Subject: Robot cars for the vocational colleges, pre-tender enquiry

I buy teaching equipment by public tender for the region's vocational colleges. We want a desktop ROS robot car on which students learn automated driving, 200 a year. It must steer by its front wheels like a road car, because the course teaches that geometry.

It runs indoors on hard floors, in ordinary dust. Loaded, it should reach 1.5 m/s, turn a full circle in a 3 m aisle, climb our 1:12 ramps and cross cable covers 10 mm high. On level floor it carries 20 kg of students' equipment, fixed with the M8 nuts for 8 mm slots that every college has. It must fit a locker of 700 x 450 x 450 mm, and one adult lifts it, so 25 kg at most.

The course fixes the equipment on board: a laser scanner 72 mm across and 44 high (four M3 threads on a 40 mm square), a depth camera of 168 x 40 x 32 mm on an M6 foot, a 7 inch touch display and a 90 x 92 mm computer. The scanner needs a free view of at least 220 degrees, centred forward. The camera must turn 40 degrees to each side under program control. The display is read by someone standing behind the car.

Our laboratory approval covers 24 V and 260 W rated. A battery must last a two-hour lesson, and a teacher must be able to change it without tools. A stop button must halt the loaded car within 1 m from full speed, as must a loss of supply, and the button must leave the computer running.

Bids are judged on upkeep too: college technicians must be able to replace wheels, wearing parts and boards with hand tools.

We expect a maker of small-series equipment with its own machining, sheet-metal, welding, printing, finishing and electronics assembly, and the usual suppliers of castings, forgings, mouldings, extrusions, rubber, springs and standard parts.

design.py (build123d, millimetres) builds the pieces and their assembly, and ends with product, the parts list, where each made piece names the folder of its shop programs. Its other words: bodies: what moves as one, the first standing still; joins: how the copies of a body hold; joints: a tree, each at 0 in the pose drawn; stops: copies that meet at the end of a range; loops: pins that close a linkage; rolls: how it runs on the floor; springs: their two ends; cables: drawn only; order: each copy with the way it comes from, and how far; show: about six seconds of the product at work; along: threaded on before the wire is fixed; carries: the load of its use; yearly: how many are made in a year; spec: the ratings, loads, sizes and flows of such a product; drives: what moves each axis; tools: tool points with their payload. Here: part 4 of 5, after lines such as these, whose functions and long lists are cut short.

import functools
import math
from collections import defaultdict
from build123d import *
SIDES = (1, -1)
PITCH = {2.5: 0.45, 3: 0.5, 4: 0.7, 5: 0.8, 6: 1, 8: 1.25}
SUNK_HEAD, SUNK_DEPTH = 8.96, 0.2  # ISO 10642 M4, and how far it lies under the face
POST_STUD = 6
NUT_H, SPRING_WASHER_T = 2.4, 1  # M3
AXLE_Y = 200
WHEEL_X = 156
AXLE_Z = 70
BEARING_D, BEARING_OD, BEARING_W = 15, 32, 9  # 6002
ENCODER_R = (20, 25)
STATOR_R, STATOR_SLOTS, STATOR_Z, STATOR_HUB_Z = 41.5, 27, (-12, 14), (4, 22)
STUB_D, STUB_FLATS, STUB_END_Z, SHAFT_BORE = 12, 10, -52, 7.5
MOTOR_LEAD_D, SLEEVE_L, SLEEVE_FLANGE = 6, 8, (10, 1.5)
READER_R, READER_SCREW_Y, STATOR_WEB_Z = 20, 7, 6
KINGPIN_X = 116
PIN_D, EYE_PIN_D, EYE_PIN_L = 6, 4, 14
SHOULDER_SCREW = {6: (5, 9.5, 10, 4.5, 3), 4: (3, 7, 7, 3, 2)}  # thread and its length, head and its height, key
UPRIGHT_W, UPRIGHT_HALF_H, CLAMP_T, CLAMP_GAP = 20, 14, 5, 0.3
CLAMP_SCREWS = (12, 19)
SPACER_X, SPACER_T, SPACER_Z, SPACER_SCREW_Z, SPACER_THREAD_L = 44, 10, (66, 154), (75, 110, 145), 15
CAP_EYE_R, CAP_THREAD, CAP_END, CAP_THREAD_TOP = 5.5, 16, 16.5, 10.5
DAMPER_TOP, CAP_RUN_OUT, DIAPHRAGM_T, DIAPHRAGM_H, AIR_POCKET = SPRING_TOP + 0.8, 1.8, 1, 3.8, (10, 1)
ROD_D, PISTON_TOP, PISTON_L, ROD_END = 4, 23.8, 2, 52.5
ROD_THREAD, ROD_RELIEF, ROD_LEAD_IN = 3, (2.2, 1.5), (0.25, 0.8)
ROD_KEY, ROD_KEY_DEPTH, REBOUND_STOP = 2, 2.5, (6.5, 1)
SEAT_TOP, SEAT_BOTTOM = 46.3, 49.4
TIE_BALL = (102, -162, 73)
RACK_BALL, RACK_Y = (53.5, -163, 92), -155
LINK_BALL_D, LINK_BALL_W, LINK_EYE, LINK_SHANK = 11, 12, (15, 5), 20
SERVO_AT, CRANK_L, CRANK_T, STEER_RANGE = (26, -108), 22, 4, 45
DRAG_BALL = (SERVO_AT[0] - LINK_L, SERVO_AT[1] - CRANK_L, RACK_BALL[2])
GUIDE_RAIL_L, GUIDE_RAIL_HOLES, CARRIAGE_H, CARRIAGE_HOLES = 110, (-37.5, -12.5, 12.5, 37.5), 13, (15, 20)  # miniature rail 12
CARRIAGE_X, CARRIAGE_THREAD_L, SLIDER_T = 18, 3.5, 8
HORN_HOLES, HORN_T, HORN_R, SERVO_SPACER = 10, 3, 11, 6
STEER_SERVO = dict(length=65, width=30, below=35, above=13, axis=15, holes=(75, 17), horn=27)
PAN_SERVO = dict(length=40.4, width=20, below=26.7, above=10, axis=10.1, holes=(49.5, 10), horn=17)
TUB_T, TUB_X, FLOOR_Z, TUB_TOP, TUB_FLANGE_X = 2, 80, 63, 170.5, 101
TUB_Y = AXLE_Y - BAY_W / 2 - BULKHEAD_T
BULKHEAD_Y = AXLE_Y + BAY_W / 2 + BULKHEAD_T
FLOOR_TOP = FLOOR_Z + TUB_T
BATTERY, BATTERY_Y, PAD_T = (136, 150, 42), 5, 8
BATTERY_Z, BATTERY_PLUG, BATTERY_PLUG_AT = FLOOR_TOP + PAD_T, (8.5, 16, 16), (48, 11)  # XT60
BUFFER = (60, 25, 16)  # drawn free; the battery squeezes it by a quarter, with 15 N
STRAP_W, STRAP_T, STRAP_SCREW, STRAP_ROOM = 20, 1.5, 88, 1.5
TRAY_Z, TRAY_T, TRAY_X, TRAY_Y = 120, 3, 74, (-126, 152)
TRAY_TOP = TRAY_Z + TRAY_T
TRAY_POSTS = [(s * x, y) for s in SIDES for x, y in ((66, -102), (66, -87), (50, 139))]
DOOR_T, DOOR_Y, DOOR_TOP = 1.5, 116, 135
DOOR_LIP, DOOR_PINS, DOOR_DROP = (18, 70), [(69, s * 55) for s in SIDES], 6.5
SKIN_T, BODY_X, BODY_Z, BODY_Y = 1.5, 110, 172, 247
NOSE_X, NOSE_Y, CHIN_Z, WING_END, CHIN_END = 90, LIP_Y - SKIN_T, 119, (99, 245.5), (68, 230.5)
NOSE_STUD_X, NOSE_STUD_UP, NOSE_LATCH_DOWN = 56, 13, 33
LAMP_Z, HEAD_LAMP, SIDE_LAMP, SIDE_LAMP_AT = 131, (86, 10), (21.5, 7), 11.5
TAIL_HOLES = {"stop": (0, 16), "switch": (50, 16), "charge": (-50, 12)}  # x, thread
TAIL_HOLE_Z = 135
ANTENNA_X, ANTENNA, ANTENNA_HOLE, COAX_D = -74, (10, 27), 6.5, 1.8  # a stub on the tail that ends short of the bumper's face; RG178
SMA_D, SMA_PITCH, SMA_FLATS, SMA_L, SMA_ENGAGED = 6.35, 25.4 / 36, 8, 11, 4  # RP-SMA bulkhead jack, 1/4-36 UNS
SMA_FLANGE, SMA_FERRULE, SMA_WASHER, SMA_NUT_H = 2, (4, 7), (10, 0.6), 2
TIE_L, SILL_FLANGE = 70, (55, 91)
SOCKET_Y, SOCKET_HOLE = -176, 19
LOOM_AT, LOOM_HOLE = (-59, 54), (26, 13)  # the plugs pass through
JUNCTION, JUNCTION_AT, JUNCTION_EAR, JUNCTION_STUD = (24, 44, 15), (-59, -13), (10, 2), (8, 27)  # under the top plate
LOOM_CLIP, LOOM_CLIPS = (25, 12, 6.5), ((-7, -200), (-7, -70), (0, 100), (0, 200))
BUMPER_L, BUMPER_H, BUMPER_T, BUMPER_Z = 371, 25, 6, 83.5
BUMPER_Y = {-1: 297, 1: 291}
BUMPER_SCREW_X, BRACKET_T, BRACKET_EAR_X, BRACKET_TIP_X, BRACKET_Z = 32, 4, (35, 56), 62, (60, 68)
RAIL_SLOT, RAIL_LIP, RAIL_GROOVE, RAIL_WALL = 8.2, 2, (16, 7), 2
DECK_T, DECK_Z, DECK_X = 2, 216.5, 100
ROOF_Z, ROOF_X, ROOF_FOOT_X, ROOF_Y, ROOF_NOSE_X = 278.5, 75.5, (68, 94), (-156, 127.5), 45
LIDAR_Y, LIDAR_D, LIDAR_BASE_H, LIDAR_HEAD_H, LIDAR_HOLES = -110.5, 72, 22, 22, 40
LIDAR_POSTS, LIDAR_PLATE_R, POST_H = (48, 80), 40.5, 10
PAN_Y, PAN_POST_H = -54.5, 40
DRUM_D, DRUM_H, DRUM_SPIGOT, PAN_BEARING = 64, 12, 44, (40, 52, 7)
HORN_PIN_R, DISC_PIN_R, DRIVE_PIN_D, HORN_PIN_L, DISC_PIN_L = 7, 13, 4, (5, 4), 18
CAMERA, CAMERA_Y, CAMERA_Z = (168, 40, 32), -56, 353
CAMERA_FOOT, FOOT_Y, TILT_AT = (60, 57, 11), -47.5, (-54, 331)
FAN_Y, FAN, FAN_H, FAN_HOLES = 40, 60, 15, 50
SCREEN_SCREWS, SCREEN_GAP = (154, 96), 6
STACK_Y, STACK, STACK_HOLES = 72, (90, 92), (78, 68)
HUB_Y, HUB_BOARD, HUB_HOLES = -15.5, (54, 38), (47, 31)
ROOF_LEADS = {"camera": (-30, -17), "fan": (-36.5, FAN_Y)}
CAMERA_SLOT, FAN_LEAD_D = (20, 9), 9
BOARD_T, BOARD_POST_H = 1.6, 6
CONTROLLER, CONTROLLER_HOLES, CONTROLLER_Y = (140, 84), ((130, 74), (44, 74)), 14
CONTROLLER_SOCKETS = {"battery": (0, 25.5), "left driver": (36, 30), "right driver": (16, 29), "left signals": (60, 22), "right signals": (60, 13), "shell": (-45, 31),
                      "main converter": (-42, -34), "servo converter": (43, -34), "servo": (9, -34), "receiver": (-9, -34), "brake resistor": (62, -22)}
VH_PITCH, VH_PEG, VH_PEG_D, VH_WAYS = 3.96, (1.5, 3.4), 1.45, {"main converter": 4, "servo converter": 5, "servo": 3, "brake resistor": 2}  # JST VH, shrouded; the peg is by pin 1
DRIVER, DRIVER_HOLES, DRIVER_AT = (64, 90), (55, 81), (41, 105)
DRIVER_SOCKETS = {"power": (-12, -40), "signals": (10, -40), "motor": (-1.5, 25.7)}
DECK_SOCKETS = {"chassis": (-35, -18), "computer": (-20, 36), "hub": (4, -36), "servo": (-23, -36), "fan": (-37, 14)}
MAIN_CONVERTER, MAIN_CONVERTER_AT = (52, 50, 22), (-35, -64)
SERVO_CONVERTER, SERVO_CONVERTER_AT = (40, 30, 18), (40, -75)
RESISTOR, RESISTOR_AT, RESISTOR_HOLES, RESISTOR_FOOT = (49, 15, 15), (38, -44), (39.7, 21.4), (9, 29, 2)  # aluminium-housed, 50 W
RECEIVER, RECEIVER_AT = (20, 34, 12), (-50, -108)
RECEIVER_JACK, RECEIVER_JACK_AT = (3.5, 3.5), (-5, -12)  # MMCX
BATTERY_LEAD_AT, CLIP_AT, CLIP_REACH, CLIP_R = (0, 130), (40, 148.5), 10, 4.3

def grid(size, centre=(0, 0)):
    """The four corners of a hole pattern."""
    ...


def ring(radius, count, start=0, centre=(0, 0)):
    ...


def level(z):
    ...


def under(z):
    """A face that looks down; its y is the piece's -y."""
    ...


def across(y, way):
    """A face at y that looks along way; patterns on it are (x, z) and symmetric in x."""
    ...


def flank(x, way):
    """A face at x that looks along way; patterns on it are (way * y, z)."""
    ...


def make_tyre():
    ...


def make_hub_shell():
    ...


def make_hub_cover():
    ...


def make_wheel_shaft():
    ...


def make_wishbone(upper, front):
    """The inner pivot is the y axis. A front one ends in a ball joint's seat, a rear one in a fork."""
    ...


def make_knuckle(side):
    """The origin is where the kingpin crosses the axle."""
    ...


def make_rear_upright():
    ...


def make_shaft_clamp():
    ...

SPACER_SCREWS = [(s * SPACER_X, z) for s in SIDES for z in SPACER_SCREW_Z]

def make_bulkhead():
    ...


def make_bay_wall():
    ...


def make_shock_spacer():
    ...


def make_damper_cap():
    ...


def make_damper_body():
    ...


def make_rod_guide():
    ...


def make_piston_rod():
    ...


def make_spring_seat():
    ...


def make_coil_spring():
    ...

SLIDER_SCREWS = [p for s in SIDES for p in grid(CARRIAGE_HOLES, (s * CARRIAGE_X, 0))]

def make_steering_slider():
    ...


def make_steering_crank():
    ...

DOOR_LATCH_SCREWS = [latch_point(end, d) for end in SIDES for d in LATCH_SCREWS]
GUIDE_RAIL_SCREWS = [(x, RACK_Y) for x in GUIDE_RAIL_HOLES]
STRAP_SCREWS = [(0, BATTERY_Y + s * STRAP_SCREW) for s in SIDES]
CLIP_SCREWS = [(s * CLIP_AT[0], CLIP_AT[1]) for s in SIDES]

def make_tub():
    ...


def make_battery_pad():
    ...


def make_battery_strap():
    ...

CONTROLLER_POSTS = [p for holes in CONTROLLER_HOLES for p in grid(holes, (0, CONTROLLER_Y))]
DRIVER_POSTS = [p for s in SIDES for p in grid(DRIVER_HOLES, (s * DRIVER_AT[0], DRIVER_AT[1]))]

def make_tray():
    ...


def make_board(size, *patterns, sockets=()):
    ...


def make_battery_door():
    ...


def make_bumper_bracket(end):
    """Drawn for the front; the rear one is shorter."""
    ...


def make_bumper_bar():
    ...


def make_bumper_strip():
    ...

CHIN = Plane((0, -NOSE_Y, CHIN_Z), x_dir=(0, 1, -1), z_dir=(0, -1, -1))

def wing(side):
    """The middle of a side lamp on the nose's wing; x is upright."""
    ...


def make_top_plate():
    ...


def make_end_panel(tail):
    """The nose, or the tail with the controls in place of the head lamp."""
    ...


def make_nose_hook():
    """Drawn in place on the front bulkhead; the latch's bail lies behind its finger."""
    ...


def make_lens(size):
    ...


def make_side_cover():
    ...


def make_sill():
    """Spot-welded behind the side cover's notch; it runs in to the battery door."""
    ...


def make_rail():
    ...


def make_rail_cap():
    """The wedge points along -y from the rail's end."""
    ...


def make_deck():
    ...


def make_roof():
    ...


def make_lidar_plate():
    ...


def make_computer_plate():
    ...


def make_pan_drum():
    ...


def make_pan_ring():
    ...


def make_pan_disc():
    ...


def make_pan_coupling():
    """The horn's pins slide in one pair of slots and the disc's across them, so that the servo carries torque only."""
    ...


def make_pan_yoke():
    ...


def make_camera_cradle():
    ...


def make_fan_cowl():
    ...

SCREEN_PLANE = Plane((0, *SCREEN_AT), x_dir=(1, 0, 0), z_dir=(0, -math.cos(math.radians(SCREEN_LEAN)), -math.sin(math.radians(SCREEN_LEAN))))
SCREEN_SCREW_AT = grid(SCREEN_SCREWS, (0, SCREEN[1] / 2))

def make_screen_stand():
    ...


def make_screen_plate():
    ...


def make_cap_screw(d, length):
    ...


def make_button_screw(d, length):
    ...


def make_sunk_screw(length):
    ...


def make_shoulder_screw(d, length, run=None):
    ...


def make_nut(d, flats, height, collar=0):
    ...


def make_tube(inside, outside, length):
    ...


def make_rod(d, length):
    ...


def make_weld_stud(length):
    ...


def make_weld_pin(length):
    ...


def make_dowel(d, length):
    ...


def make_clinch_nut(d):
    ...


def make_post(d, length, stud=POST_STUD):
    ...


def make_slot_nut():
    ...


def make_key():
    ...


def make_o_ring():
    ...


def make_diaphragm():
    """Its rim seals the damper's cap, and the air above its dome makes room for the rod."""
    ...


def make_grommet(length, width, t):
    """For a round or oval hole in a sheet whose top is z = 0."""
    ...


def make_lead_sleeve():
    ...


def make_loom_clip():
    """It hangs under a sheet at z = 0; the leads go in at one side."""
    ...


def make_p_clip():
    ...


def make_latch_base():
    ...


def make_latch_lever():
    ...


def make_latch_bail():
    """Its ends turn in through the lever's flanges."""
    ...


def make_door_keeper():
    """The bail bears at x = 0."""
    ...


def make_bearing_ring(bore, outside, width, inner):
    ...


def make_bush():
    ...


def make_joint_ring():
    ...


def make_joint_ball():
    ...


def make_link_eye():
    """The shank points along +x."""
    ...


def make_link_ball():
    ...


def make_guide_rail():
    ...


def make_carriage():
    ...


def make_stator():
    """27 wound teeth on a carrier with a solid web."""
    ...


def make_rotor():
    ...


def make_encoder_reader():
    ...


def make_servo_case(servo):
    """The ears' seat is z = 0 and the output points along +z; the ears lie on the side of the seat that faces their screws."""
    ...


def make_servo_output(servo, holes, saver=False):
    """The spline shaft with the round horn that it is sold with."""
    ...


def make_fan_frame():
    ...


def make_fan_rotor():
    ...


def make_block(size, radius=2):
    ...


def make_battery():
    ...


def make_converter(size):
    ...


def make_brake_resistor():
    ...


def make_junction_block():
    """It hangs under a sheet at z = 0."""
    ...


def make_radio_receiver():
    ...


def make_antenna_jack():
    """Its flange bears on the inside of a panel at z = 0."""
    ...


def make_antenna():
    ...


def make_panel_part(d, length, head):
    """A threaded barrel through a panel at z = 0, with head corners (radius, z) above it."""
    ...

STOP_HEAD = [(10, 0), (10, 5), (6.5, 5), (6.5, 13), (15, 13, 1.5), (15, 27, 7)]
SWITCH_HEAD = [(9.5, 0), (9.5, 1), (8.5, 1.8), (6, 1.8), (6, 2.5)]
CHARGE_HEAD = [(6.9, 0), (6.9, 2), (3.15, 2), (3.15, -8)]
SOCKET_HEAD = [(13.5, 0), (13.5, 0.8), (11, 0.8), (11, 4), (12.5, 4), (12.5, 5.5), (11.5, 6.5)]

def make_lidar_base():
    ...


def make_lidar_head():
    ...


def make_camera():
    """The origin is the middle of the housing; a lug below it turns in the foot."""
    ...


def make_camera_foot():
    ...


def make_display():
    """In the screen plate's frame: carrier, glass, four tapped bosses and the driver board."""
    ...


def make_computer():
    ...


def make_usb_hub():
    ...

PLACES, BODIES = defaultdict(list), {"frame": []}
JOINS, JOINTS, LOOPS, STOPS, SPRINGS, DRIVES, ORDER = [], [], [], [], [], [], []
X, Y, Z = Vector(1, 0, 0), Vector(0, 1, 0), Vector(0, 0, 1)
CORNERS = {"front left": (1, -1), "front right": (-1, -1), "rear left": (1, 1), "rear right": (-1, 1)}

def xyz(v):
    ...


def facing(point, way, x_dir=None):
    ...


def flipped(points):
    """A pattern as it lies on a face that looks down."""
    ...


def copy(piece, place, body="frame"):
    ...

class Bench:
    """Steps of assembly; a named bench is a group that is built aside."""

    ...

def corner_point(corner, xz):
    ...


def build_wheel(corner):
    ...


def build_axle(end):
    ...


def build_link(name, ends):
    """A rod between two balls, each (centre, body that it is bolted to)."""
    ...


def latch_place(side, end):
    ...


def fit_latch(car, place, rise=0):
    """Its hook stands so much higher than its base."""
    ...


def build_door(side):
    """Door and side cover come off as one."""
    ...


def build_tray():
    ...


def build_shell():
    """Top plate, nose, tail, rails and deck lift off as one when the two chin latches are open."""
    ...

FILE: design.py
def build_car():
    """Screws of wheels, suspension and steering that have no lock nut or spring washer go in with medium threadlocker."""
    car, tyres = Bench(), {}
    tub = car.add("Tub", Pos())
    car.clinch(4, tub, under(FLOOR_Z), flipped(STRAP_SCREWS + CLIP_SCREWS))
    car.clinch(3, tub, under(FLOOR_Z), flipped(GUIDE_RAIL_SCREWS))
    for side in SIDES:
        car.clinch(2.5, tub, flank(side * (TUB_X - TUB_T), -side), DOOR_LATCH_SCREWS)
    for end in SIDES:
        car.put(build_axle(end), Y * end, 50)
        car.drive("Button screw M5x16", across(end * (TUB_Y - TUB_T), -end), [p for p in SPACER_SCREWS if p[1] != SPACER_SCREW_Z[1]])
    guide = Pos(0, RACK_Y, FLOOR_TOP)
    carriages = {s: copy("Carriage", guide * Pos(s * CARRIAGE_X, 0), "rack") for s in SIDES}
    car.put([copy("Guide rail", guide), *carriages.values()], Z, 120)
    for x, y in GUIDE_RAIL_SCREWS:
        side, uncover = math.copysign(1, x), 16 if abs(x) < CARRIAGE_X else -1.2
        car.add("Screw M3x8", Pos(x, y, FLOOR_TOP + 3.5), Z, 120, aside={carriages[side]: [side * uncover, 0, 0]})
    slider_top = FLOOR_TOP + CARRIAGE_H + SLIDER_T
    car.add("Steering slider", guide * Pos(0, 0, CARRIAGE_H), Z, 100, "rack")
    for piece, z in (("Spring washer M3", slider_top), ("Screw M3x12", slider_top + SPRING_WASHER_T)):
        car.drive(piece, Pos(0, RACK_Y, z), SLIDER_SCREWS, body="rack")
    for side, name in zip(SIDES, ("left", "right")):
        inner, outer = (Vector(side * p[0], *p[1:]) for p in (RACK_BALL, TIE_BALL))
        car.put(build_link(f"{name} tie rod", ((inner, "rack"), (outer, f"front {name} upright"))), [Z * 2, X * side * 90])
        for at, body in ((inner, "rack"), (outer, f"front {name} upright")):
            car.add("Screw M4x18", Pos(at + Z * LINK_BALL_W / 2), Z, 25, body)
    for side in SIDES:
        car.add("Cable clip", Pos(side * CLIP_AT[0], CLIP_AT[1], FLOOR_TOP) * Rot(0, 0, 90), [Z * 25, -Y * 30, Z * 100])
    car.drive("Button screw M4x6", level(FLOOR_TOP + 1.5), CLIP_SCREWS)
    car.add("Battery pad", Pos(0, BATTERY_Y, FLOOR_TOP), Z, 120, join=(tub, "glue"))
    car.add("Battery strap", Pos(0, BATTERY_Y, FLOOR_TOP), Z, 120)
    car.drive("Button screw M4x6", level(FLOOR_TOP + STRAP_T), STRAP_SCREWS, 120)
    car.drive("Tray post", level(FLOOR_TOP), TRAY_POSTS, 120)
    car.drive("Button screw M4x10", under(FLOOR_Z), flipped(TRAY_POSTS))
    car.put(build_tray(), Z, 120)
    car.drive("Button screw M4x10", level(TRAY_TOP), TRAY_POSTS, 60)
    car.add("Screw M4x18", Pos(Vector(DRAG_BALL) + Z * LINK_BALL_W / 2), Z, 90, "rack")
    board_z = TRAY_TOP + BOARD_POST_H
    car.add("Controller board", Pos(0, CONTROLLER_Y, board_z), Z, 60)
    car.put([copy("Driver board", Pos(s * DRIVER_AT[0], DRIVER_AT[1], board_z)) for s in SIDES], Z, 60)
    car.drive("Button screw M3x5", level(board_z + BOARD_T), CONTROLLER_POSTS + DRIVER_POSTS, 60)
    for corner, (side, end) in CORNERS.items():
        wheel, tyres[corner] = build_wheel(corner)
        car.put(wheel, [-Y * 12, X * side * 80])
        face = Pos(corner_point(corner, (KINGPIN_X, AXLE_Z))) * across(-STUB_FLATS / 2, -1).location
        from_below = [-Y * 32, -Z * 100]
        car.add("Shaft clamp", face, from_below, body=f"{corner} upright")
        for at in grid(CLAMP_SCREWS):
            car.add("Screw M4x16", face * Pos(*at, CLAMP_T), from_below, body=f"{corner} upright")
    car.put(build_shell(), Z, 130)
    for end in SIDES:
        turn, bracket = Rot(0, 0, 90 + 90 * end), Bench(f"bumper bracket {end}")
        holes = [(s * BUMPER_SCREW_X, BUMPER_Z) for s in SIDES]
        fit_latch(car, turn * CHIN.location * Pos(NOSE_LATCH_DOWN, 0))
        sheet = bracket.add("Front bumper bracket" if end < 0 else "Rear bumper bracket", turn)
        bracket.clinch(4, sheet, across(end * (BUMPER_Y[end] - BRACKET_T), -end), holes)
        car.put(bracket, -Z, 50)
        for side in SIDES:
            seat = facing((side * SPACER_X, end * (BULKHEAD_Y + BRACKET_T), SPACER_SCREW_Z[0]), Y * end)
            car.add("Screw M5x16", seat, [Y * end * 20, X * side * 40, -Z * 50])
        place = across(end * BUMPER_Y[end], end).location
        bar = car.add("Bumper bar", place * Pos(0, BUMPER_Z), Y * end)
        car.drive("Sunk screw M4x12", place * Pos(0, 0, BUMPER_T - SUNK_DEPTH), holes)
        car.add("Bumper strip", place * Pos(0, BUMPER_Z, BUMPER_T), Y * end, join=(bar, "glue"))
    car.add("Battery", Pos(0, BATTERY_Y, BATTERY_Z), X, 170)
    for side in SIDES:
        car.put(build_door(side), [-Z * DOOR_DROP, X * side * 80])
        for end in SIDES:
            fit_latch(car, latch_place(side, end), DOOR_T)
    ORDER.extend(car.steps)
    return tyres


TYRES = build_car()

# ---------------------------------------------------------------- cables

def cable(d, *corners, finish="black rubber"):
    """Straight runs between corners (x, y, z) or (x, y, z, body), joined by bends of a little over three diameters."""
    points, bodies = [Vector(c[:3]) for c in corners], [c[3] if len(c) > 3 else "frame" for c in corners]
    ways = [(b - a).normalized() for a, b in zip(points, points[1:])]
    through, radius = [(bodies[0], points[0], ways[0])], 3.3 * d
    for corner, body, before, after in zip(points[1:], bodies[1:], ways, ways[1:]):
        half = math.radians(before.get_angle(after)) / 2
        middle = corner + (after - before).normalized() * radius * (1 / math.cos(half) - 1)
        through += [(body, corner - before * radius * math.tan(half), before), *[(body, middle, (before + after).normalized())] * (half > 0.5),
                    (body, corner + after * radius * math.tan(half), after)]
    through.append((bodies[-1], points[-1], ways[-1]))
    return {"d": d, "finish": finish, "through": [[body, xyz(at), xyz(way)] for body, at, way in through]}


def pair(gap, *corners, d=1.2):
    """A red and a black core side by side."""
    return [cable(d, *[tuple(Vector(c) + gap * s / 2) for c in corners], finish=f"{colour} rubber") for s, colour in zip(SIDES, ("red", "black"))]


BOARD_TOP, DECK_BOARD_TOP = TRAY_TOP + BOARD_POST_H + BOARD_T, DECK_Z + POST_H + BOARD_T


def from_controller(socket, height):
    """Straight up from a socket."""
    x, y = CONTROLLER_SOCKETS[socket]
    return [(x, CONTROLLER_Y + y, z) for z in (BOARD_TOP, height)]


def to_driver(side, socket, height):
    x, y = DRIVER_SOCKETS[socket]
    return [(side * DRIVER_AT[0] + x, DRIVER_AT[1] + y, z) for z in (height, BOARD_TOP)]


def from_deck_board(socket, d, way, length):
    """Level, out of a socket at the board's edge."""
    start = Vector(*DECK_SOCKETS[socket], DECK_BOARD_TOP + d / 2) + Y * STACK_Y + way * 5
    return [tuple(start), tuple(start + way * length)]


def from_motor(side):
    """From the stator's terminals through the hollow shaft, in a slack bow to the clip on the floor, and up behind the tray."""
    upright, hub_x, (y, z) = f"rear {'left' if side > 0 else 'right'} upright", side * (WHEEL_X + 1), (CLIP_AT[1] + CLIP_REACH, FLOOR_TOP + CLIP_R)
    return [(hub_x, AXLE_Y - READER_R - 1, AXLE_Z, upright), (hub_x, AXLE_Y, AXLE_Z, upright), (side * 82, AXLE_Y, AXLE_Z, upright), (side * 82, y, z),
            (side * 10, y, z), (side * 10, y, 160), *to_driver(side, "motor", 160)]


def from_junction(aside, x, y):
    """Out of the junction block and along the top plate, through its clips and the bulkheads' open notches, as far as y."""
    z, start = BODY_Z - SKIN_T - LOOM_CLIP[2] / 2, JUNCTION_AT[1] + aside
    return [(JUNCTION_AT[0] + JUNCTION[0] / 2, start, z), (x, start, z), (x, y, z)]


def chassis_cables():
    lead_x, lead_z, riser_y = (BATTERY[0] + BATTERY_PLUG[0]) / 2, BATTERY_Z + BATTERY_PLUG_AT[1], BATTERY_LEAD_AT[1] + 5
    plug_z, reader = BOARD_TOP + 3.5, READER_R + 1.5
    cables = [
        cable(7, (lead_x, BATTERY_Y + BATTERY_PLUG_AT[0] + BATTERY_PLUG[1] / 2, lead_z), (lead_x, 98, lead_z), (0, riser_y, lead_z), (0, riser_y, plug_z),
              (0, CONTROLLER_Y + 40, plug_z), finish="red rubber"),
        cable(3, *from_controller("servo", 150), (9, SERVO_AT[1] + STEER_SERVO["width"] / 2, 150)),
        cable(2, *from_controller("receiver", 151), (*RECEIVER_AT, 151), (*RECEIVER_AT, TRAY_TOP + RECEIVER[2])),
    ]
    for name, size, (_, y) in (("main converter", MAIN_CONVERTER, MAIN_CONVERTER_AT), ("servo converter", SERVO_CONVERTER, SERVO_CONVERTER_AT)):
        x, top = CONTROLLER_SOCKETS[name][0], TRAY_TOP + size[2]
        cables.append(cable(6, *from_controller(name, top + 16), (x, y, top + 16), (x, y, top - 4)))
    for side, name, height in ((1, "left", 150), (-1, "right", 152)):
        terminal = (RESISTOR_AT[0] + side * (RESISTOR[0] / 2 + 9), RESISTOR_AT[1])
        cables += [
            cable(2.2, *[(x + 2 * side, y, z) for x, y, z in from_controller("brake resistor", 143)], (*terminal, 143), (*terminal, TRAY_TOP + RESISTOR[2] / 2 + 1.5)),
            *pair((X + Y) * 2.2, *from_controller(f"{name} driver", height), *to_driver(side, "power", height), d=2.8),
            cable(3, *from_controller(f"{name} signals", height), *to_driver(side, "signals", height)),
            cable(MOTOR_LEAD_D, *from_motor(side)),
            cable(1.6, *[(side * WHEEL_X, AXLE_Y + y, AXLE_Z + z, f"rear {name} upright") for y, z in ((-reader, 6), (-14, 17), (14, 17), (reader, 3.5))]),
        ]
    return cables


def shell_cables():
    """All of them go with the shell; its loom and the antenna's lead lie in loops that let it rise 200 before their plugs are pulled."""
    side_lamp = lambda side, end: tuple(Vector(c * k for c, k in zip(wing(side).offset(-4).origin, (1, -end, 1))))
    (x, y), z, lamp_y, socket_z = JUNCTION_AT, 160, SKIN_T - NOSE_Y, DECK_BOARD_TOP + 3
    switch_x, charge_x = (-TAIL_HOLES[name][0] for name in ("switch", "charge"))
    loom, switch = from_controller("shell", z), from_junction(17, -4, 244)
    jack, lane_x, lane_z, loop_z = Vector(*RECEIVER_AT) + Vector(*RECEIVER_JACK_AT), -6.5, switch[-1][2], 157
    cables = [
        cable(8.5, *loom, (60, loom[1][1], z), (60, y, z), (x + JUNCTION[0] / 2, y, z)),
        cable(6, (x, y + JUNCTION[1] / 2, z), (*LOOM_AT, z), (*LOOM_AT, socket_z), (DECK_SOCKETS["chassis"][0] - 4, LOOM_AT[1], socket_z)),
        cable(4.5, *from_junction(-10, 0, -128), (0, -150, 159), (0, SOCKET_Y + 8, 159)),
        *pair((X + Y) * 1.3, *from_junction(-18, -15, -236), (-15, -245, LAMP_Z), (-15, lamp_y + 4, LAMP_Z)),
        cable(2.5, *from_junction(14, 0, 241), (0, 241, TAIL_HOLE_Z + 7)),
        cable(2.5, *switch, (switch_x, *switch[-1][1:]), (switch_x, switch[-1][1], TAIL_HOLE_Z + 7)),
        cable(4, *from_junction(10, 4.5, 234), (charge_x, 234, TAIL_HOLE_Z), (charge_x, 248, TAIL_HOLE_Z)),
        cable(COAX_D, (ANTENNA_X, NOSE_Y - SKIN_T - SMA_FLANGE - SMA_FERRULE[1], TAIL_HOLE_Z), (ANTENNA_X, 248, TAIL_HOLE_Z), (ANTENNA_X + 8, 238, lane_z),
              (lane_x, 238, lane_z), (lane_x, 88, lane_z), (lane_x, 62, loop_z), (70, 62, loop_z), (70, -86, loop_z), (jack.X, -86, loop_z),
              (jack.X, jack.Y, loop_z), (jack.X, jack.Y, TRAY_TOP + RECEIVER[2] + RECEIVER_JACK[1])),
    ]
    for side in SIDES:
        cables += [
            *pair(Z * 2.5, (side * (HEAD_LAMP[0] / 2 + 5), lamp_y + 2, LAMP_Z), (side * 72, lamp_y + 2, LAMP_Z), side_lamp(side, -1)),
            *pair((X - Y) * 1.3, *from_junction(13 - 7 * side, 9 * side, 231), (side * 76, 244, LAMP_Z), side_lamp(side, 1)),
        ]
    return cables


def deck_cables():
    port_y, port_z, hub_z, floor = STACK_Y + STACK[1] / 2 + 2, DECK_BOARD_TOP + 28, DECK_BOARD_TOP + 11, DECK_Z + 1.8
    computer, servo, fan = from_deck_board("computer", 3, Y, 19), from_deck_board("servo", 2, -Y, 15), from_deck_board("fan", 2, -X, 11)
    camera_back, slot = CAMERA_Y + CAMERA[1] / 2, ROOF_LEADS["camera"]
    on_screen = lambda x, up: tuple(SCREEN_PLANE.from_local_coords((x, up, -DECK_T - SCREEN_GAP / 2)))
    return [
        cable(3, *computer, (-25, computer[1][1], port_z), (-25, port_y, port_z)),
        cable(3, *from_deck_board("hub", 3, -Y, 30)),
        cable(2, *servo, (-20, 0, 246), (-20, PAN_Y + PAN_SERVO["width"] / 2, 246)),
        *pair(Y * 1.6, *fan, (fan[1][0], 62, 264), (*ROOF_LEADS["fan"], 264), (*ROOF_LEADS["fan"], ROOF_Z + 8), (-FAN / 2, FAN_Y, ROOF_Z + 8)),
        cable(3, (0, LIDAR_Y - 3, DECK_Z + POST_H + DECK_T), (0, LIDAR_Y - 3, floor), (0, -66, floor), (-48, -34, floor + 0.5), (-48, HUB_Y, hub_z - 6), (-27, HUB_Y, hub_z - 6)),
        cable(3, (-13.5, HUB_Y, hub_z), (-13.5, HUB_Y, port_z - 3.4), (-13.5, STACK_Y - STACK[1] / 2 + 5, port_z - 3.4)),
        cable(3.5, (-8, camera_back, CAMERA_Z, "camera"), (-8, 2, CAMERA_Z, "camera"), (-26, 6, 318), (*slot, 300), (*slot, 264), (-24.5, HUB_Y, hub_z)),
        *[cable(d, on_screen(x, 44), on_screen(x, -29), (x, port_y, on_screen(x, -29)[2])) for x, d in ((-8, 4), (9, 3))],
    ]


# ---------------------------------------------------------------- pieces

def made(folder, material, finish, **more):
    return {"folder": folder, "material": material, "finish": finish, **more}


def bought(name, material, finish, grams, *threads):
    return {"bought": name, "material": material, "finish": finish, "grams": grams, **({"threads": list(threads)} if threads else {})}


def thread(d, start, end, male=False, pitch=None):
    return {"male": male, "d": d, "pitch": pitch or PITCH[d], "from": xyz(start), "to": xyz(end)}


def tapped(d, points, top, bottom):
    return [thread(d, (*p, top), (*p, bottom)) for p in points]


def post(d, length, finish, stud=POST_STUD):
    foot = thread(d, (0, 0, 0), (0, 0, -stud), male=True) if stud else thread(d, (0, 0, 0), (0, 0, 10))
    name = f"{'male-female ' if stud else ''}hexagon standoff M{d} x {length}"
    return bought(name, "brass", finish, round(length * d * 0.065, 1), thread(d, (0, 0, length), (0, 0, max(length - 10, 1))), foot)


def panel_part(name, d, finish, grams):
    return bought(name, "PA6", finish, grams, thread(d, (0, 0, 0), (0, 0, -10), True, 1))


def weld_stud(length):
    return bought(f"weld stud ISO 13918 PT M3 x {length}", "mild steel", "steel", round(0.06 * length, 1), thread(3, (0, 0, length), (0, 0, 1.5), True))


def oval_grommet(size, t):
    return bought(f"oval grommet, groove {size[0]} x {size[1]} x {t}", "rubber", "black rubber", 1)


def shoulder_screw(d, length, run=None):
    size, run = SHOULDER_SCREW[d][0], run or SHOULDER_SCREW[d][1]
    grams = round(d * d * (0.11 + 0.006 * length))
    return bought(f"shoulder screw {d} x {length}, M{size}, 12.9", "alloy steel", "zinc steel", grams, thread(size, (0, 0, -length), (0, 0, -length - run), True))


AL, SHEET_AL, STEEL = "aluminium 6061-T6", "aluminium 5052-H32", "steel DC01"
BLACK, WHITE = "#1c1c1e paint", "#f2f2f2 paint"
BLACK_ANODISED, SILVER = "#1c1c1e anodised aluminium", "#dedfe1 anodised aluminium"
HUB_MOTOR = "frameless outer-rotor brushless motor 95 x 28, 27 slots, 30 poles, 24 V 100 W, 3.9 N m, Hall sensors"
ENCODER = "magnetic encoder ring 50 x 40 and reader, 5 V, 4096 steps"
STEERING_SERVO = "digital servo 65 x 30 x 48, steel gears 280:1, 7.4 V 6 A, 8 N m, with a round servo-saver horn that yields above 8 N m"
STANDARD_SERVO = "hobby servo standard 60 g, digital, 7.4 V 2.5 A, 2 N m, with round horn"
LIDAR = "360 degree lidar 72 x 44, 12 m, 10 Hz, brushless motor, USB 5 V 2.5 W"
DEPTH_CAMERA = "structured-light depth camera 168 x 40 x 32, USB 5 V 2.4 W, with friction tilt foot"
AXIAL_FAN = "axial fan 60 x 60 x 15 with brushless motor and guard, 12 V 1.2 W, 28 m3/h"
GUIDE = "profile rail and carriage miniature 12, standard, 110 long, two carriages of 2.84 kN"
LATCH = "toggle latch 40 x 15, wire bail, zinc steel, 200 N"
BALL_JOINT = "spherical plain bearing GEG5, 5 x 16 x 9, 21 deg"
BALL_LINK = "ball link M4, ball 11, high angle 30 deg"
PAN_RACE = "ball bearing 6808-2RS, 40 x 52 x 7"

PIECES = {
    "Tyre": made("tyre", "rubber NR", "#2b2b2c rubber"),
    "Hub shell": made("hub_shell", AL, "#2a2a2c anodised aluminium"),
    "Hub cover": made("hub_cover", AL, "#2a2a2c anodised aluminium"),
    "Wheel shaft": made("wheel_shaft", "steel C45", "blackened steel"),
    "Front lower wishbone": made("front_lower_wishbone", AL, BLACK_ANODISED),
    "Front upper wishbone": made("front_upper_wishbone", AL, BLACK_ANODISED),
    "Rear lower wishbone": made("rear_lower_wishbone", AL, BLACK_ANODISED),
    "Rear upper wishbone": made("rear_upper_wishbone", AL, BLACK_ANODISED),
    "Left knuckle": made("left_knuckle", AL, BLACK_ANODISED),
    "Right knuckle": made("right_knuckle", AL, BLACK_ANODISED),
    "Rear upright": made("rear_upright", AL, BLACK_ANODISED),
    "Shaft clamp": made("shaft_clamp", "mild steel S235", "blackened steel"),
    "Bulkhead": made("bulkhead", "mild steel S235", BLACK),
    "Bay wall": made("bay_wall", AL, BLACK_ANODISED),
    "Shock spacer": made("shock_spacer", AL, BLACK_ANODISED),
    "Damper cap": made("damper_cap", AL, BLACK_ANODISED, threads=[thread(CAP_THREAD, (0, 0, CAP_RUN_OUT - CAP_END), (0, 0, -CAP_THREAD_TOP), pitch=1)]),
    "Damper body": made("damper_body", AL, "#3a3a3c anodised aluminium", threads=[thread(CAP_THREAD, (0, 0, -CAP_THREAD_TOP), (0, 0, 1.5 - CAP_END), True, 1)]),
    "Rod guide": made("rod_guide", "brass C360", "brass"),
    "Piston rod": made("piston_rod", "stainless steel 303", "stainless steel", threads=[thread(ROD_THREAD, (0, 0, -ROD_END), (0, 0, -SEAT_TOP - ROD_RELIEF[1]), True)]),
    "Spring seat": made("spring_seat", AL, BLACK_ANODISED, threads=[thread(ROD_THREAD, (0, 0, -SEAT_TOP), (0, 0, -ROD_END))]),
    "Coil spring": made("coil_spring", "spring steel", "#d01f1f paint"),
    "Steering slider": made("steering_slider", AL, "aluminium"),
    "Steering crank": made("steering_crank", "mild steel S235", "zinc steel"),
    "Tub": made("tub", STEEL, BLACK),
    "Battery pad": made("battery_pad", "foam", "black foam"),
    "Battery strap": made("battery_strap", STEEL, "zinc steel"),
    "Tray": made("tray", SHEET_AL, "aluminium"),
    "Battery door": made("battery_door", STEEL, WHITE),
    "Controller board": made("controller_board", "FR4", "green"),
    "Driver board": made("driver_board", "FR4", "blue"),
    "Deck power board": made("deck_power_board", "FR4", "black"),
    "Front bumper bracket": made("front_bumper_bracket", SHEET_AL, BLACK),
    "Rear bumper bracket": made("rear_bumper_bracket", SHEET_AL, BLACK),
    "Nose hook": made("nose_hook", "mild steel S235", "blackened steel"),
    "Bumper bar": made("bumper_bar", AL, BLACK),
    "Bumper strip": made("bumper_strip", "rubber EPDM", "#232324 rubber"),
    "Top plate": made("top_plate", STEEL, WHITE),
    "Nose panel": made("nose_panel", STEEL, BLACK),
    "Tail panel": made("tail_panel", STEEL, BLACK),
    "Head lamp lens": made("head_lamp_lens", "acrylic", "white plastic"),
    "Side lamp lens": made("side_lamp_lens", "acrylic", "white plastic"),
    "Side cover": made("side_cover", STEEL, WHITE),
    "Sill": made("sill", STEEL, WHITE),
    "Rail": made("rail", "aluminium 6063-T6", "#77787a anodised aluminium"),
    "Rail cap": made("rail_cap", "PA12", "#2e2e30 plastic"),
    "Deck": made("deck", SHEET_AL, SILVER),
    "Roof": made("roof", SHEET_AL, SILVER),
    "Lidar plate": made("lidar_plate", SHEET_AL, SILVER),
    "Computer plate": made("computer_plate", SHEET_AL, BLACK_ANODISED),
    "Pan drum": made("pan_drum", AL, BLACK_ANODISED),
    "Pan ring": made("pan_ring", SHEET_AL, SILVER),
    "Pan disc": made("pan_disc", AL, SILVER),
    "Pan coupling": made("pan_coupling", "acetal (POM)", "black plastic"),
    "Pan yoke": made("pan_yoke", SHEET_AL, SILVER),
    "Camera cradle": made("camera_cradle", "PA12", "black plastic"),
    "Fan cowl": made("fan_cowl", "PA12", "black plastic"),
    "Screen stand": made("screen_stand", SHEET_AL, SILVER),
    "Screen plate": made("screen_plate", SHEET_AL, BLACK_ANODISED),
    "Motor stator": bought(HUB_MOTOR, "electrical steel", "copper", 720, *tapped(3, [(-READER_R, s * READER_SCREW_Y) for s in SIDES], STATOR_WEB_Z, STATOR_Z[1])),
    "Motor rotor": bought(HUB_MOTOR, "mild steel", "nickel", 300),
    "Encoder ring": bought(ENCODER, "ferrite", "dark grey plastic", 7),
    "Encoder reader": bought(ENCODER, "PBT", "black plastic", 3),
    "Key": bought("parallel key DIN 6885 A 5 x 5 x 12", "steel C45", "steel", 2),
    "Wheel bearing inner ring": {"bought": "BEARING 6002"},
    "Wheel bearing outer ring": {"bought": "BEARING 6002"},
    "Pan bearing inner ring": bought(PAN_RACE, "bearing steel", "steel", 15),
    "Pan bearing outer ring": bought(PAN_RACE, "bearing steel", "steel", 18),
    "Bush": bought("flanged plain bush 6 x 8 x 8, flange 12, plastic", "acetal", "black plastic", 0.3),
    "Ball joint ring": bought(BALL_JOINT, "bearing steel", "blackened steel", 3),
    "Ball joint ball": bought(BALL_JOINT, "bearing steel", "chrome", 6),
    "Link eye": bought(BALL_LINK, "steel", "blackened steel", 6, thread(4, (LINK_SHANK, 0, 0), (LINK_SHANK / 2, 0, 0))),
    "Link ball": bought(BALL_LINK, "bearing steel", "chrome", 4),
    "Link rod": {"bought": "ROD M4x30"},
    "Guide rail": bought(GUIDE, "bearing steel", "steel", 72),
    "Carriage": bought(GUIDE, "bearing steel", "steel", 34, *tapped(3, grid(CARRIAGE_HOLES), CARRIAGE_H, CARRIAGE_H - CARRIAGE_THREAD_L)),
    "Rod seal": {"bought": "ORING 4x1.5"},
    "Bump stop": bought("rubber buffer washer 3.8 x 10 x 1.5, 80 Shore A", "rubber NBR", "black rubber", 0.1),
    "Rebound stop": bought("rubber buffer washer 3.8 x 6.5 x 1, 90 Shore A", "rubber NBR", "black rubber", 0.03),
    "Diaphragm": bought("diaphragm for 12 mm model-car dampers, NBR", "rubber NBR", "black rubber", 0.2),
    "Steering servo": bought(STEERING_SERVO, "PA6", "black plastic", 160),
    "Steering servo horn": bought(STEERING_SERVO, "aluminium", "aluminium", 18, *tapped(3, grid((HORN_HOLES, HORN_HOLES)), STEER_SERVO["horn"], STEER_SERVO["horn"] - HORN_T)),
    "Pan servo": bought(STANDARD_SERVO, "PA6", "black plastic", 56),
    "Pan servo horn": bought(STANDARD_SERVO, "aluminium", "aluminium", 5, *tapped(3, ring(HORN_PIN_R, 4), PAN_SERVO["horn"], PAN_SERVO["horn"] - HORN_T)),
    "Battery": bought("lithium-ion battery pack 7S4P 24 V 10 Ah, with 30 A protection board, thermistor, XT60 socket and pull loops", "lithium cells", "blue plastic", 1600),
    "Main converter": bought("DC-DC converter 24 V to 12 V 10 A, potted", "aluminium", "aluminium", 110),
    "Servo converter": bought("DC-DC converter 24 V to 7.4 V 10 A, potted", "aluminium", "aluminium", 50),
    "Brake resistor": bought("wirewound resistor 4.7 ohm 50 W, aluminium housed", "aluminium", "#c9a23a anodised aluminium", 30),
    "Junction block": bought("spring-clamp terminal block, 14 ways, 60 V 10 A, with flanges", "PA6", "grey plastic", 20),
    "Radio receiver": bought("radio receiver 2.4 GHz, S.BUS, 5 V 0.2 W", "ABS", "black plastic", 10),
    "Antenna": bought("stub antenna 2.4 GHz, 10 x 27, RP-SMA plug", "TPE", "black plastic", 4, thread(SMA_D, (0, 0, 0), (0, 0, SMA_ENGAGED), pitch=SMA_PITCH)),
    "Antenna jack": bought("RP-SMA bulkhead jack on 0.7 m of RG178, with MMCX plug", "brass", "nickel", 4, thread(SMA_D, (0, 0, SMA_L), (0, 0, 0.5), True, SMA_PITCH)),
    "Jack washer": bought("toothed lock washer 6.5 x 10 x 0.6", "phosphor bronze", "nickel", 0.2),
    "Jack nut": bought("panel nut 1/4-36 UNS, 8 across flats", "brass", "nickel", 0.4, thread(SMA_D, (0, 0, 0), (0, 0, SMA_NUT_H), pitch=SMA_PITCH)),
    "Stop button": panel_part("emergency stop button for a 16.2 hole, 30 mm head, twist release, 1 NC, 30 V 3 A", 16, "red plastic", 18),
    "Main switch": panel_part("latching push switch 16 mm, 30 V 3 A", 16, "chrome", 16),
    "Charge socket": panel_part("DC barrel socket 5.5 x 2.5 for a 12.2 hole, 30 V 5 A", 12, "black plastic", 3),
    "Accessory socket": panel_part("capped panel socket 19 mm, 4 pins, 12 V 5 A and CAN", SOCKET_HOLE, "#2e2e30 plastic", 14),
    "Panel nut M12": bought("panel nut M12 x 1", "brass", "nickel", 2, thread(12, (0, 0, 0), (0, 0, 3), pitch=1)),
    "Panel nut M16": bought("panel nut M16 x 1", "brass", "nickel", 2, thread(16, (0, 0, 0), (0, 0, 3), pitch=1)),
    "Panel nut M19": bought("panel nut M19 x 1", "brass", "nickel", 2, thread(19, (0, 0, 0), (0, 0, 3), pitch=1)),
    "Head lamp": bought("LED lamp module 96 x 16, white, 24 V 1.5 W", "PC", "white plastic", 8),
    "Side lamp": bought("LED lamp module 26 x 11, white, 24 V 0.3 W", "PC", "black plastic", 2),
    "Lidar base": bought(LIDAR, "ABS", "#232325 plastic", 120, *tapped(3, grid((LIDAR_HOLES, LIDAR_HOLES)), 0, 6)),
    "Lidar head": bought(LIDAR, "ABS", "#232325 plastic", 70),
    "Camera": bought(DEPTH_CAMERA, "ABS", "#19191a plastic", 240),
    "Camera foot": bought(DEPTH_CAMERA, "ABS", "#19191a plastic", 60, *tapped(6, [(0, PAN_Y - FOOT_Y)], 0, 5.5)),
    "Fan frame": bought(AXIAL_FAN, "PBT", "black plastic", 25),
    "Fan rotor": bought(AXIAL_FAN, "PBT", "black plastic", 12),
    "Display": bought("touch display 7 inch, HDMI, USB 5 V 3 W", "glass", "#19191a plastic", 260, *tapped(3, SCREEN_SCREW_AT, -DECK_T, -DECK_T - SCREEN_GAP - 1)),
    "Computer": bought("single-board computer with GPU module and heat sink, 5 V 10 W", "aluminium", "#19191a paint", 140),
    "USB hub": bought("USB hub board with CAN adapter, 5 V 0.5 W", "FR4", "#19191a plastic", 20),
    "Latch base": bought(LATCH, "zinc steel", "chrome", 1.8),
    "Latch lever": bought(LATCH, "zinc steel", "chrome", 2.5),
    "Latch bail": bought(LATCH, "zinc steel", "chrome", 1.1),
    "Door keeper": bought("catch plate for toggle latch 40, 15 wide, zinc steel, 250 N", "zinc steel", "chrome", 1.1),
    "Tray grommet": oval_grommet(LOOM_HOLE, TRAY_T),
    "Top plate grommet": oval_grommet(LOOM_HOLE, SKIN_T),
    "Deck grommet": oval_grommet(LOOM_HOLE, DECK_T),
    "Camera grommet": oval_grommet(CAMERA_SLOT, DECK_T),
    "Fan grommet": bought("open grommet, bore 6, groove 9 x 2", "rubber", "black rubber", 0.4),
    "Door buffer": bought("self-adhesive soft PU foam pad 60 x 25 x 16, 10 kPa at a quarter squeezed", "foam", "black foam", 1.5),
    "Cable clip": bought("P-clip 6, nylon", "PA6", "black plastic", 0.6),
    "Loom clip": bought("self-adhesive flat cable clip 25 x 12, nylon", "PA6", "black plastic", 0.7),
    "Lead sleeve": bought("flanged cable sleeve 6 x 7.5 x 8, silicone", "silicone", "black rubber", 0.2),
    "Servo spacer": bought("aluminium round spacer M4 x 6, plain, outside 8", "aluminium", "aluminium", 0.6),
    "Slot nut": bought("T-slot nut for profile, slot 8, M8, sliding", "mild steel", "zinc steel", 12, thread(8, (0, 0, 0), (0, 0, 1 - RAIL_GROOVE[1]))),
    "Board post": post(3, BOARD_POST_H, "brass", 4),
    "Deck post": post(3, POST_H, "black paint"),
    "Servo post": post(3, PAN_POST_H, "black paint"),
    "Tray post": post(4, TRAY_Z - FLOOR_TOP, "brass", 0),
    "Cover tie": post(3, TIE_L, "brass", 0),
    "Pivot pin 6x40": shoulder_screw(PIN_D, 40),
    "Pivot pin 6x50": shoulder_screw(PIN_D, 50),
    "Eye pin": shoulder_screw(EYE_PIN_D, EYE_PIN_L),
    "Horn pin": shoulder_screw(DRIVE_PIN_D, *HORN_PIN_L),
    "Disc pin": {"bought": f"ISO2338 {DRIVE_PIN_D}x{DISC_PIN_L}"},
    "Washer M5": {"bought": "ISO7089 M5"},
    "Lock nut M5": {"bought": "ISO7040 M5"},
    "Jam nut M4": {"bought": "ISO4035 M4"},
    "Nut M3": {"bought": "ISO4032 M3"},
    "Lock nut M2.5": {"bought": "ISO10511 M2.5"},
    "Lock nut M3": {"bought": "ISO10511 M3"},
    "Lock nut M4": {"bought": "ISO10511 M4"},
    "Weld stud M3x8": weld_stud(8),
    "Weld stud M3x16": weld_stud(16),
    "Weld pin 3x6": bought("weld pin 3 x 6, pointed, with ISO 13918 flange", "mild steel", "steel", 0.4),
    "Spring washer M3": bought("spring lock washer M3, DIN 7980, 3.1 x 5.6 x 1", "spring steel", "zinc steel", 0.1),
    "Washer M3": {"bought": "ISO7089 M3"},
    "Clinch nut M2.5": {"bought": "CLINCH M2.5"},
    "Clinch nut M3": {"bought": "CLINCH M3"},
    "Clinch nut M4": {"bought": "CLINCH M4"},
    "Sunk screw M4x12": {"bought": "ISO10642 M4x12"},
    "Screw M3x6": {"bought": "ISO4762 M3x6", "finish": "stainless steel"},
    "Screw M3x8": {"bought": "ISO4762 M3x8", "finish": "stainless steel"},
    "Screw M3x10": {"bought": "ISO4762 M3x10"},
    "Screw M3x12": {"bought": "ISO4762 M3x12", "finish": "stainless steel"},
    "Screw M4x6": {"bought": "ISO4762 M4x6", "finish": "stainless steel"},
    "Screw M4x8": {"bought": "ISO4762 M4x8", "finish": "stainless steel"},
    "Screw M4x12": {"bought": "ISO4762 M4x12", "finish": "stainless steel"},
    "Screw M4x16": {"bought": "ISO4762 M4x16"},
    "Screw M4x18": {"bought": "ISO4762 M4x18", "finish": "stainless steel"},
    "Screw M4x20": {"bought": "ISO4762 M4x20", "finish": "stainless steel"},
    "Screw M5x16": {"bought": "ISO4762 M5x16", "finish": "stainless steel"},
    "Screw M5x20": {"bought": "ISO4762 M5x20"},
    "Screw M6x12": {"bought": "ISO4762 M6x12", "finish": "stainless steel"},
    "Screw M8x10": {"bought": "ISO4762 M8x10", "finish": "stainless steel"},
    "Button screw M2.5x5": {"bought": "ISO7380 M2.5x5", "finish": "stainless steel"},
    "Button screw M2.5x6": {"bought": "ISO7380 M2.5x6", "finish": "stainless steel"},
    "Button screw M3x5": {"bought": "ISO7380 M3x5", "finish": "stainless steel"},
    "Button screw M3x20": {"bought": "ISO7380 M3x20"},
    "Button screw M4x6": {"bought": "ISO7380 M4x6", "finish": "stainless steel"},
    "Button screw M4x8": {"bought": "ISO7380 M4x8", "finish": "stainless steel"},
    "Button screw M4x10": {"bought": "ISO7380 M4x10", "finish": "stainless steel"},
    "Button screw M4x20": {"bought": "ISO7380 M4x20", "finish": "stainless steel"},
    "Button screw M5x12": {"bought": "ISO7380 M5x12"},
    "Button screw M5x16": {"bought": "ISO7380 M5x16", "finish": "stainless steel"},
}


def copies(piece, shape):
    return [place * shape for place in PLACES[piece]]


if __name__ == "__main__":
    assembly = Compound(children=[
        *copies("Tyre", make_tyre()),  # Tyre
        *copies("Hub shell", make_hub_shell()),  # Hub shell
        *copies("Hub cover", make_hub_cover()),  # Hub cover
        *copies("Wheel shaft", make_wheel_shaft()),  # Wheel shaft
        *copies("Front lower wishbone", make_wishbone(upper=False, front=True)),  # Front lower wishbone
        *copies("Front upper wishbone", make_wishbone(upper=True, front=True)),  # Front upper wishbone
        *copies("Rear lower wishbone", make_wishbone(upper=False, front=False)),  # Rear lower wishbone
        *copies("Rear upper wishbone", make_wishbone(upper=True, front=False)),  # Rear upper wishbone
        *copies("Left knuckle", make_knuckle(1)),  # Left knuckle
        *copies("Right knuckle", make_knuckle(-1)),  # Right knuckle
        *copies("Rear upright", make_rear_upright()),  # Rear upright
        *copies("Shaft clamp", make_shaft_clamp()),  # Shaft clamp
        *copies("Bulkhead", make_bulkhead()),  # Bulkhead
        *copies("Bay wall", make_bay_wall()),  # Bay wall
        *copies("Shock spacer", make_shock_spacer()),  # Shock spacer
        *copies("Damper cap", make_damper_cap()),  # Damper cap
        *copies("Damper body", make_damper_body()),  # Damper body
        *copies("Rod guide", make_rod_guide()),  # Rod guide
        *copies("Piston rod", make_piston_rod()),  # Piston rod
        *copies("Spring seat", make_spring_seat()),  # Spring seat
        *copies("Coil spring", make_coil_spring()),  # Coil spring
        *copies("Steering slider", make_steering_slider()),  # Steering slider
        *copies("Steering crank", make_steering_crank()),  # Steering crank
        *copies("Tub", make_tub()),  # Tub
        *copies("Battery pad", make_battery_pad()),  # Battery pad
        *copies("Battery strap", make_battery_strap()),  # Battery strap
        *copies("Tray", make_tray()),  # Tray
        *copies("Battery door", make_battery_door()),  # Battery door
        *copies("Controller board", make_board(CONTROLLER, *CONTROLLER_HOLES, sockets=VH_WAYS)),  # Controller board
        *copies("Driver board", make_board(DRIVER, DRIVER_HOLES)),  # Driver board
        *copies("Deck power board", make_board(STACK, STACK_HOLES)),  # Deck power board
        *copies("Front bumper bracket", make_bumper_bracket(-1)),  # Front bumper bracket
        *copies("Rear bumper bracket", make_bumper_bracket(1)),  # Rear bumper bracket
        *copies("Nose hook", make_nose_hook()),  # Nose hook
        *copies("Bumper bar", make_bumper_bar()),  # Bumper bar
        *copies("Bumper strip", make_bumper_strip()),  # Bumper strip
        *copies("Top plate", make_top_plate()),  # Top plate
        *copies("Nose panel", make_end_panel(tail=False)),  # Nose panel
        *copies("Tail panel", make_end_panel(tail=True)),  # Tail panel
        *copies("Head lamp lens", make_lens(HEAD_LAMP)),  # Head lamp lens
        *copies("Side lamp lens", make_lens(SIDE_LAMP)),  # Side lamp lens
        *copies("Side cover", make_side_cover()),  # Side cover
        *copies("Sill", make_sill()),  # Sill
        *copies("Rail", make_rail()),  # Rail
        *copies("Rail cap", make_rail_cap()),  # Rail cap
        *copies("Deck", make_deck()),  # Deck
        *copies("Roof", make_roof()),  # Roof
        *copies("Lidar plate", make_lidar_plate()),  # Lidar plate
        *copies("Computer plate", make_computer_plate()),  # Computer plate
        *copies("Pan drum", make_pan_drum()),  # Pan drum
        *copies("Pan ring", make_pan_ring()),  # Pan ring
        *copies("Pan disc", make_pan_disc()),  # Pan disc
        *copies("Pan coupling", make_pan_coupling()),  # Pan coupling
        *copies("Pan yoke", make_pan_yoke()),  # Pan yoke
        *copies("Camera cradle", make_camera_cradle()),  # Camera cradle
        *copies("Fan cowl", make_fan_cowl()),  # Fan cowl
        *copies("Screen stand", make_screen_stand()),  # Screen stand
        *copies("Screen plate", make_screen_plate()),  # Screen plate
        *copies("Motor stator", make_stator()),  # Motor stator
        *copies("Motor rotor", make_rotor()),  # Motor rotor
        *copies("Encoder ring", make_tube(2 * ENCODER_R[0], 2 * ENCODER_R[1], 2.5)),  # Encoder ring
        *copies("Encoder reader", make_encoder_reader()),  # Encoder reader
        *copies("Key", make_key()),  # Key
        *copies("Wheel bearing inner ring", make_bearing_ring(BEARING_D, BEARING_OD, BEARING_W, inner=True)),  # Wheel bearing inner ring
        *copies("Wheel bearing outer ring", make_bearing_ring(BEARING_D, BEARING_OD, BEARING_W, inner=False)),  # Wheel bearing outer ring
        *copies("Pan bearing inner ring", make_bearing_ring(*PAN_BEARING, inner=True)),  # Pan bearing inner ring
        *copies("Pan bearing outer ring", make_bearing_ring(*PAN_BEARING, inner=False)),  # Pan bearing outer ring
        *copies("Bush", make_bush()),  # Bush
        *copies("Ball joint ring", make_joint_ring()),  # Ball joint ring
        *copies("Ball joint ball", make_joint_ball()),  # Ball joint ball
        *copies("Link eye", make_link_eye()),  # Link eye
        *copies("Link ball", make_link_ball()),  # Link ball
        *copies("Link rod", make_rod(4, -30)),  # Link rod
        *copies("Guide rail", make_guide_rail()),  # Guide rail
        *copies("Carriage", make_carriage()),  # Carriage
        *copies("Rod seal", make_o_ring()),  # Rod seal
        *copies("Bump stop", make_tube(ROD_D - 0.2, 10, 1.5)),  # Bump stop
        *copies("Rebound stop", make_tube(ROD_D - 0.2, *REBOUND_STOP)),  # Rebound stop
        *copies("Diaphragm", make_diaphragm()),  # Diaphragm
        *copies("Steering servo", make_servo_case(STEER_SERVO)),  # Steering servo
        *copies("Steering servo horn", make_servo_output(STEER_SERVO, grid((HORN_HOLES, HORN_HOLES)), saver=True)),  # Steering servo horn
        *copies("Pan servo", make_servo_case(PAN_SERVO)),  # Pan servo
        *copies("Pan servo horn", make_servo_output(PAN_SERVO, ring(HORN_PIN_R, 4))),  # Pan servo horn
        *copies("Battery", make_battery()),  # Battery
        *copies("Main converter", make_converter(MAIN_CONVERTER)),  # Main converter
        *copies("Servo converter", make_converter(SERVO_CONVERTER)),  # Servo converter
        *copies("Brake resistor", make_brake_resistor()),  # Brake resistor
        *copies("Junction block", make_junction_block()),  # Junction block
        *copies("Radio receiver", make_radio_receiver()),  # Radio receiver
        *copies("Antenna", make_antenna()),  # Antenna
        *copies("Antenna jack", make_antenna_jack()),  # Antenna jack
        *copies("Jack washer", make_tube(ANTENNA_HOLE, *SMA_WASHER)),  # Jack washer
        *copies("Jack nut", make_nut(SMA_D, SMA_FLATS, SMA_NUT_H)),  # Jack nut
        *copies("Stop button", make_panel_part(16, 28, STOP_HEAD)),  # Stop button
        *copies("Main switch", make_panel_part(16, 24, SWITCH_HEAD)),  # Main switch
        *copies("Charge socket", make_panel_part(12, 18, CHARGE_HEAD)),  # Charge socket
        *copies("Accessory socket", make_panel_part(SOCKET_HOLE, 16, SOCKET_HEAD)),  # Accessory socket
        *copies("Panel nut M12", make_nut(12, 15, 3)),  # Panel nut M12
        *copies("Panel nut M16", make_nut(16, 19, 3)),  # Panel nut M16
        *copies("Panel nut M19", make_nut(19, 22, 3)),  # Panel nut M19

        *copies("Head lamp", make_block((HEAD_LAMP[0] + 10, HEAD_LAMP[1] + 6, 4))),  # Head lamp
        *copies("Side lamp", make_block((SIDE_LAMP[0] + 4, SIDE_LAMP[1] + 4, 3))),  # Side lamp
        *copies("Lidar base", make_lidar_base()),  # Lidar base
        *copies("Lidar head", make_lidar_head()),  # Lidar head
        *copies("Camera", make_camera()),  # Camera
        *copies("Camera foot", make_camera_foot()),  # Camera foot
        *copies("Fan frame", make_fan_frame()),  # Fan frame
        *copies("Fan rotor", make_fan_rotor()),  # Fan rotor
        *copies("Display", make_display()),  # Display
        *copies("Computer", make_computer()),  # Computer
        *copies("USB hub", make_usb_hub()),  # USB hub
        *copies("Latch base", make_latch_base()),  # Latch base
        *copies("Latch lever", make_latch_lever()),  # Latch lever
        *copies("Latch bail", make_latch_bail()),  # Latch bail
        *copies("Door keeper", make_door_keeper()),  # Door keeper
        *copies("Tray grommet", make_grommet(*LOOM_HOLE, TRAY_T)),  # Tray grommet
        *copies("Top plate grommet", make_grommet(*LOOM_HOLE, SKIN_T)),  # Top plate grommet
        *copies("Deck grommet", make_grommet(*LOOM_HOLE, DECK_T)),  # Deck grommet
        *copies("Camera grommet", make_grommet(*CAMERA_SLOT, DECK_T)),  # Camera grommet
        *copies("Fan grommet", make_grommet(FAN_LEAD_D, FAN_LEAD_D, DECK_T)),  # Fan grommet
        *copies("Door buffer", make_block(BUFFER)),  # Door buffer
        *copies("Cable clip", make_p_clip()),  # Cable clip
        *copies("Loom clip", make_loom_clip()),  # Loom clip
        *copies("Lead sleeve", make_lead_sleeve()),  # Lead sleeve
        *copies("Servo spacer", make_tube(4.3, 8, SERVO_SPACER)),  # Servo spacer
        *copies("Slot nut", make_slot_nut()),  # Slot nut
        *copies("Board post", make_post(3, BOARD_POST_H, 4)),  # Board post
        *copies("Deck post", make_post(3, POST_H)),  # Deck post
        *copies("Servo post", make_post(3, PAN_POST_H)),  # Servo post
        *copies("Tray post", make_post(4, TRAY_Z - FLOOR_TOP, 0)),  # Tray post
        *copies("Cover tie", make_post(3, TIE_L, 0)),  # Cover tie
        *copies("Pivot pin 6x40", make_shoulder_screw(PIN_D, 40)),  # Pivot pin 6x40
        *copies("Pivot pin 6x50", make_shoulder_screw(PIN_D, 50)),  # Pivot pin 6x50
        *copies("Eye pin", make_shoulder_screw(EYE_PIN_D, EYE_PIN_L)),  # Eye pin
        *copies("Horn pin", make_shoulder_screw(DRIVE_PIN_D, *HORN_PIN_L)),  # Horn pin
        *copies("Disc pin", make_dowel(DRIVE_PIN_D, DISC_PIN_L)),  # Disc pin
        *copies("Washer M5", make_tube(5.3, 10, 1)),  # Washer M5
        *copies("Lock nut M5", make_nut(5, 8, 4.7, 1.5)),  # Lock nut M5
        *copies("Jam nut M4", make_nut(4, 7, 2)),  # Jam nut M4
        *copies("Nut M3", make_nut(3, 5.5, NUT_H)),  # Nut M3
        *copies("Lock nut M2.5", make_nut(2.5, 5, 2, 0.75)),  # Lock nut M2.5
        *copies("Lock nut M3", make_nut(3, 5.5, NUT_H, 1.6)),  # Lock nut M3
        *copies("Lock nut M4", make_nut(4, 7, 3.2, 1.8)),  # Lock nut M4
        *copies("Weld stud M3x8", make_weld_stud(8)),  # Weld stud M3x8
        *copies("Weld stud M3x16", make_weld_stud(16)),  # Weld stud M3x16
        *copies("Weld pin 3x6", make_weld_pin(6)),  # Weld pin 3x6
        *copies("Spring washer M3", make_tube(3.1, 5.6, SPRING_WASHER_T)),  # Spring washer M3
        *copies("Washer M3", make_tube(3.2, 7, 0.5)),  # Washer M3
        *copies("Clinch nut M2.5", make_clinch_nut(2.5)),  # Clinch nut M2.5
        *copies("Clinch nut M3", make_clinch_nut(3)),  # Clinch nut M3
        *copies("Clinch nut M4", make_clinch_nut(4)),  # Clinch nut M4
        *copies("Sunk screw M4x12", make_sunk_screw(12)),  # Sunk screw M4x12
        *copies("Screw M3x6", make_cap_screw(3, 6)),  # Screw M3x6
        *copies("Screw M3x8", make_cap_screw(3, 8)),  # Screw M3x8
        *copies("Screw M3x10", make_cap_screw(3, 10)),  # Screw M3x10
        *copies("Screw M3x12", make_cap_screw(3, 12)),  # Screw M3x12
        *copies("Screw M4x6", make_cap_screw(4, 6)),  # Screw M4x6
        *copies("Screw M4x8", make_cap_screw(4, 8)),  # Screw M4x8
        *copies("Screw M4x12", make_cap_screw(4, 12)),  # Screw M4x12
        *copies("Screw M4x16", make_cap_screw(4, 16)),  # Screw M4x16
        *copies("Screw M4x18", make_cap_screw(4, 18)),  # Screw M4x18
        *copies("Screw M4x20", make_cap_screw(4, 20)),  # Screw M4x20
        *copies("Screw M5x16", make_cap_screw(5, 16)),  # Screw M5x16
        *copies("Screw M5x20", make_cap_screw(5, 20)),  # Screw M5x20
        *copies("Screw M6x12", make_cap_screw(6, 12)),  # Screw M6x12
        *copies("Screw M8x10", make_cap_screw(8, 10)),  # Screw M8x10
        *copies("Button screw M2.5x5", make_button_screw(2.5, 5)),  # Button screw M2.5x5
        *copies("Button screw M2.5x6", make_button_screw(2.5, 6)),  # Button screw M2.5x6
        *copies("Button screw M3x5", make_button_screw(3, 5)),  # Button screw M3x5
        *copies("Button screw M3x20", make_button_screw(3, 20)),  # Button screw M3x20
        *copies("Button screw M4x6", make_button_screw(4, 6)),  # Button screw M4x6
        *copies("Button screw M4x8", make_button_screw(4, 8)),  # Button screw M4x8
        *copies("Button screw M4x10", make_button_screw(4, 10)),  # Button screw M4x10
        *copies("Button screw M4x20", make_button_screw(4, 20)),  # Button screw M4x20
        *copies("Button screw M5x12", make_button_screw(5, 12)),  # Button screw M5x12
        *copies("Button screw M5x16", make_button_screw(5, 16)),  # Button screw M5x16
    ])
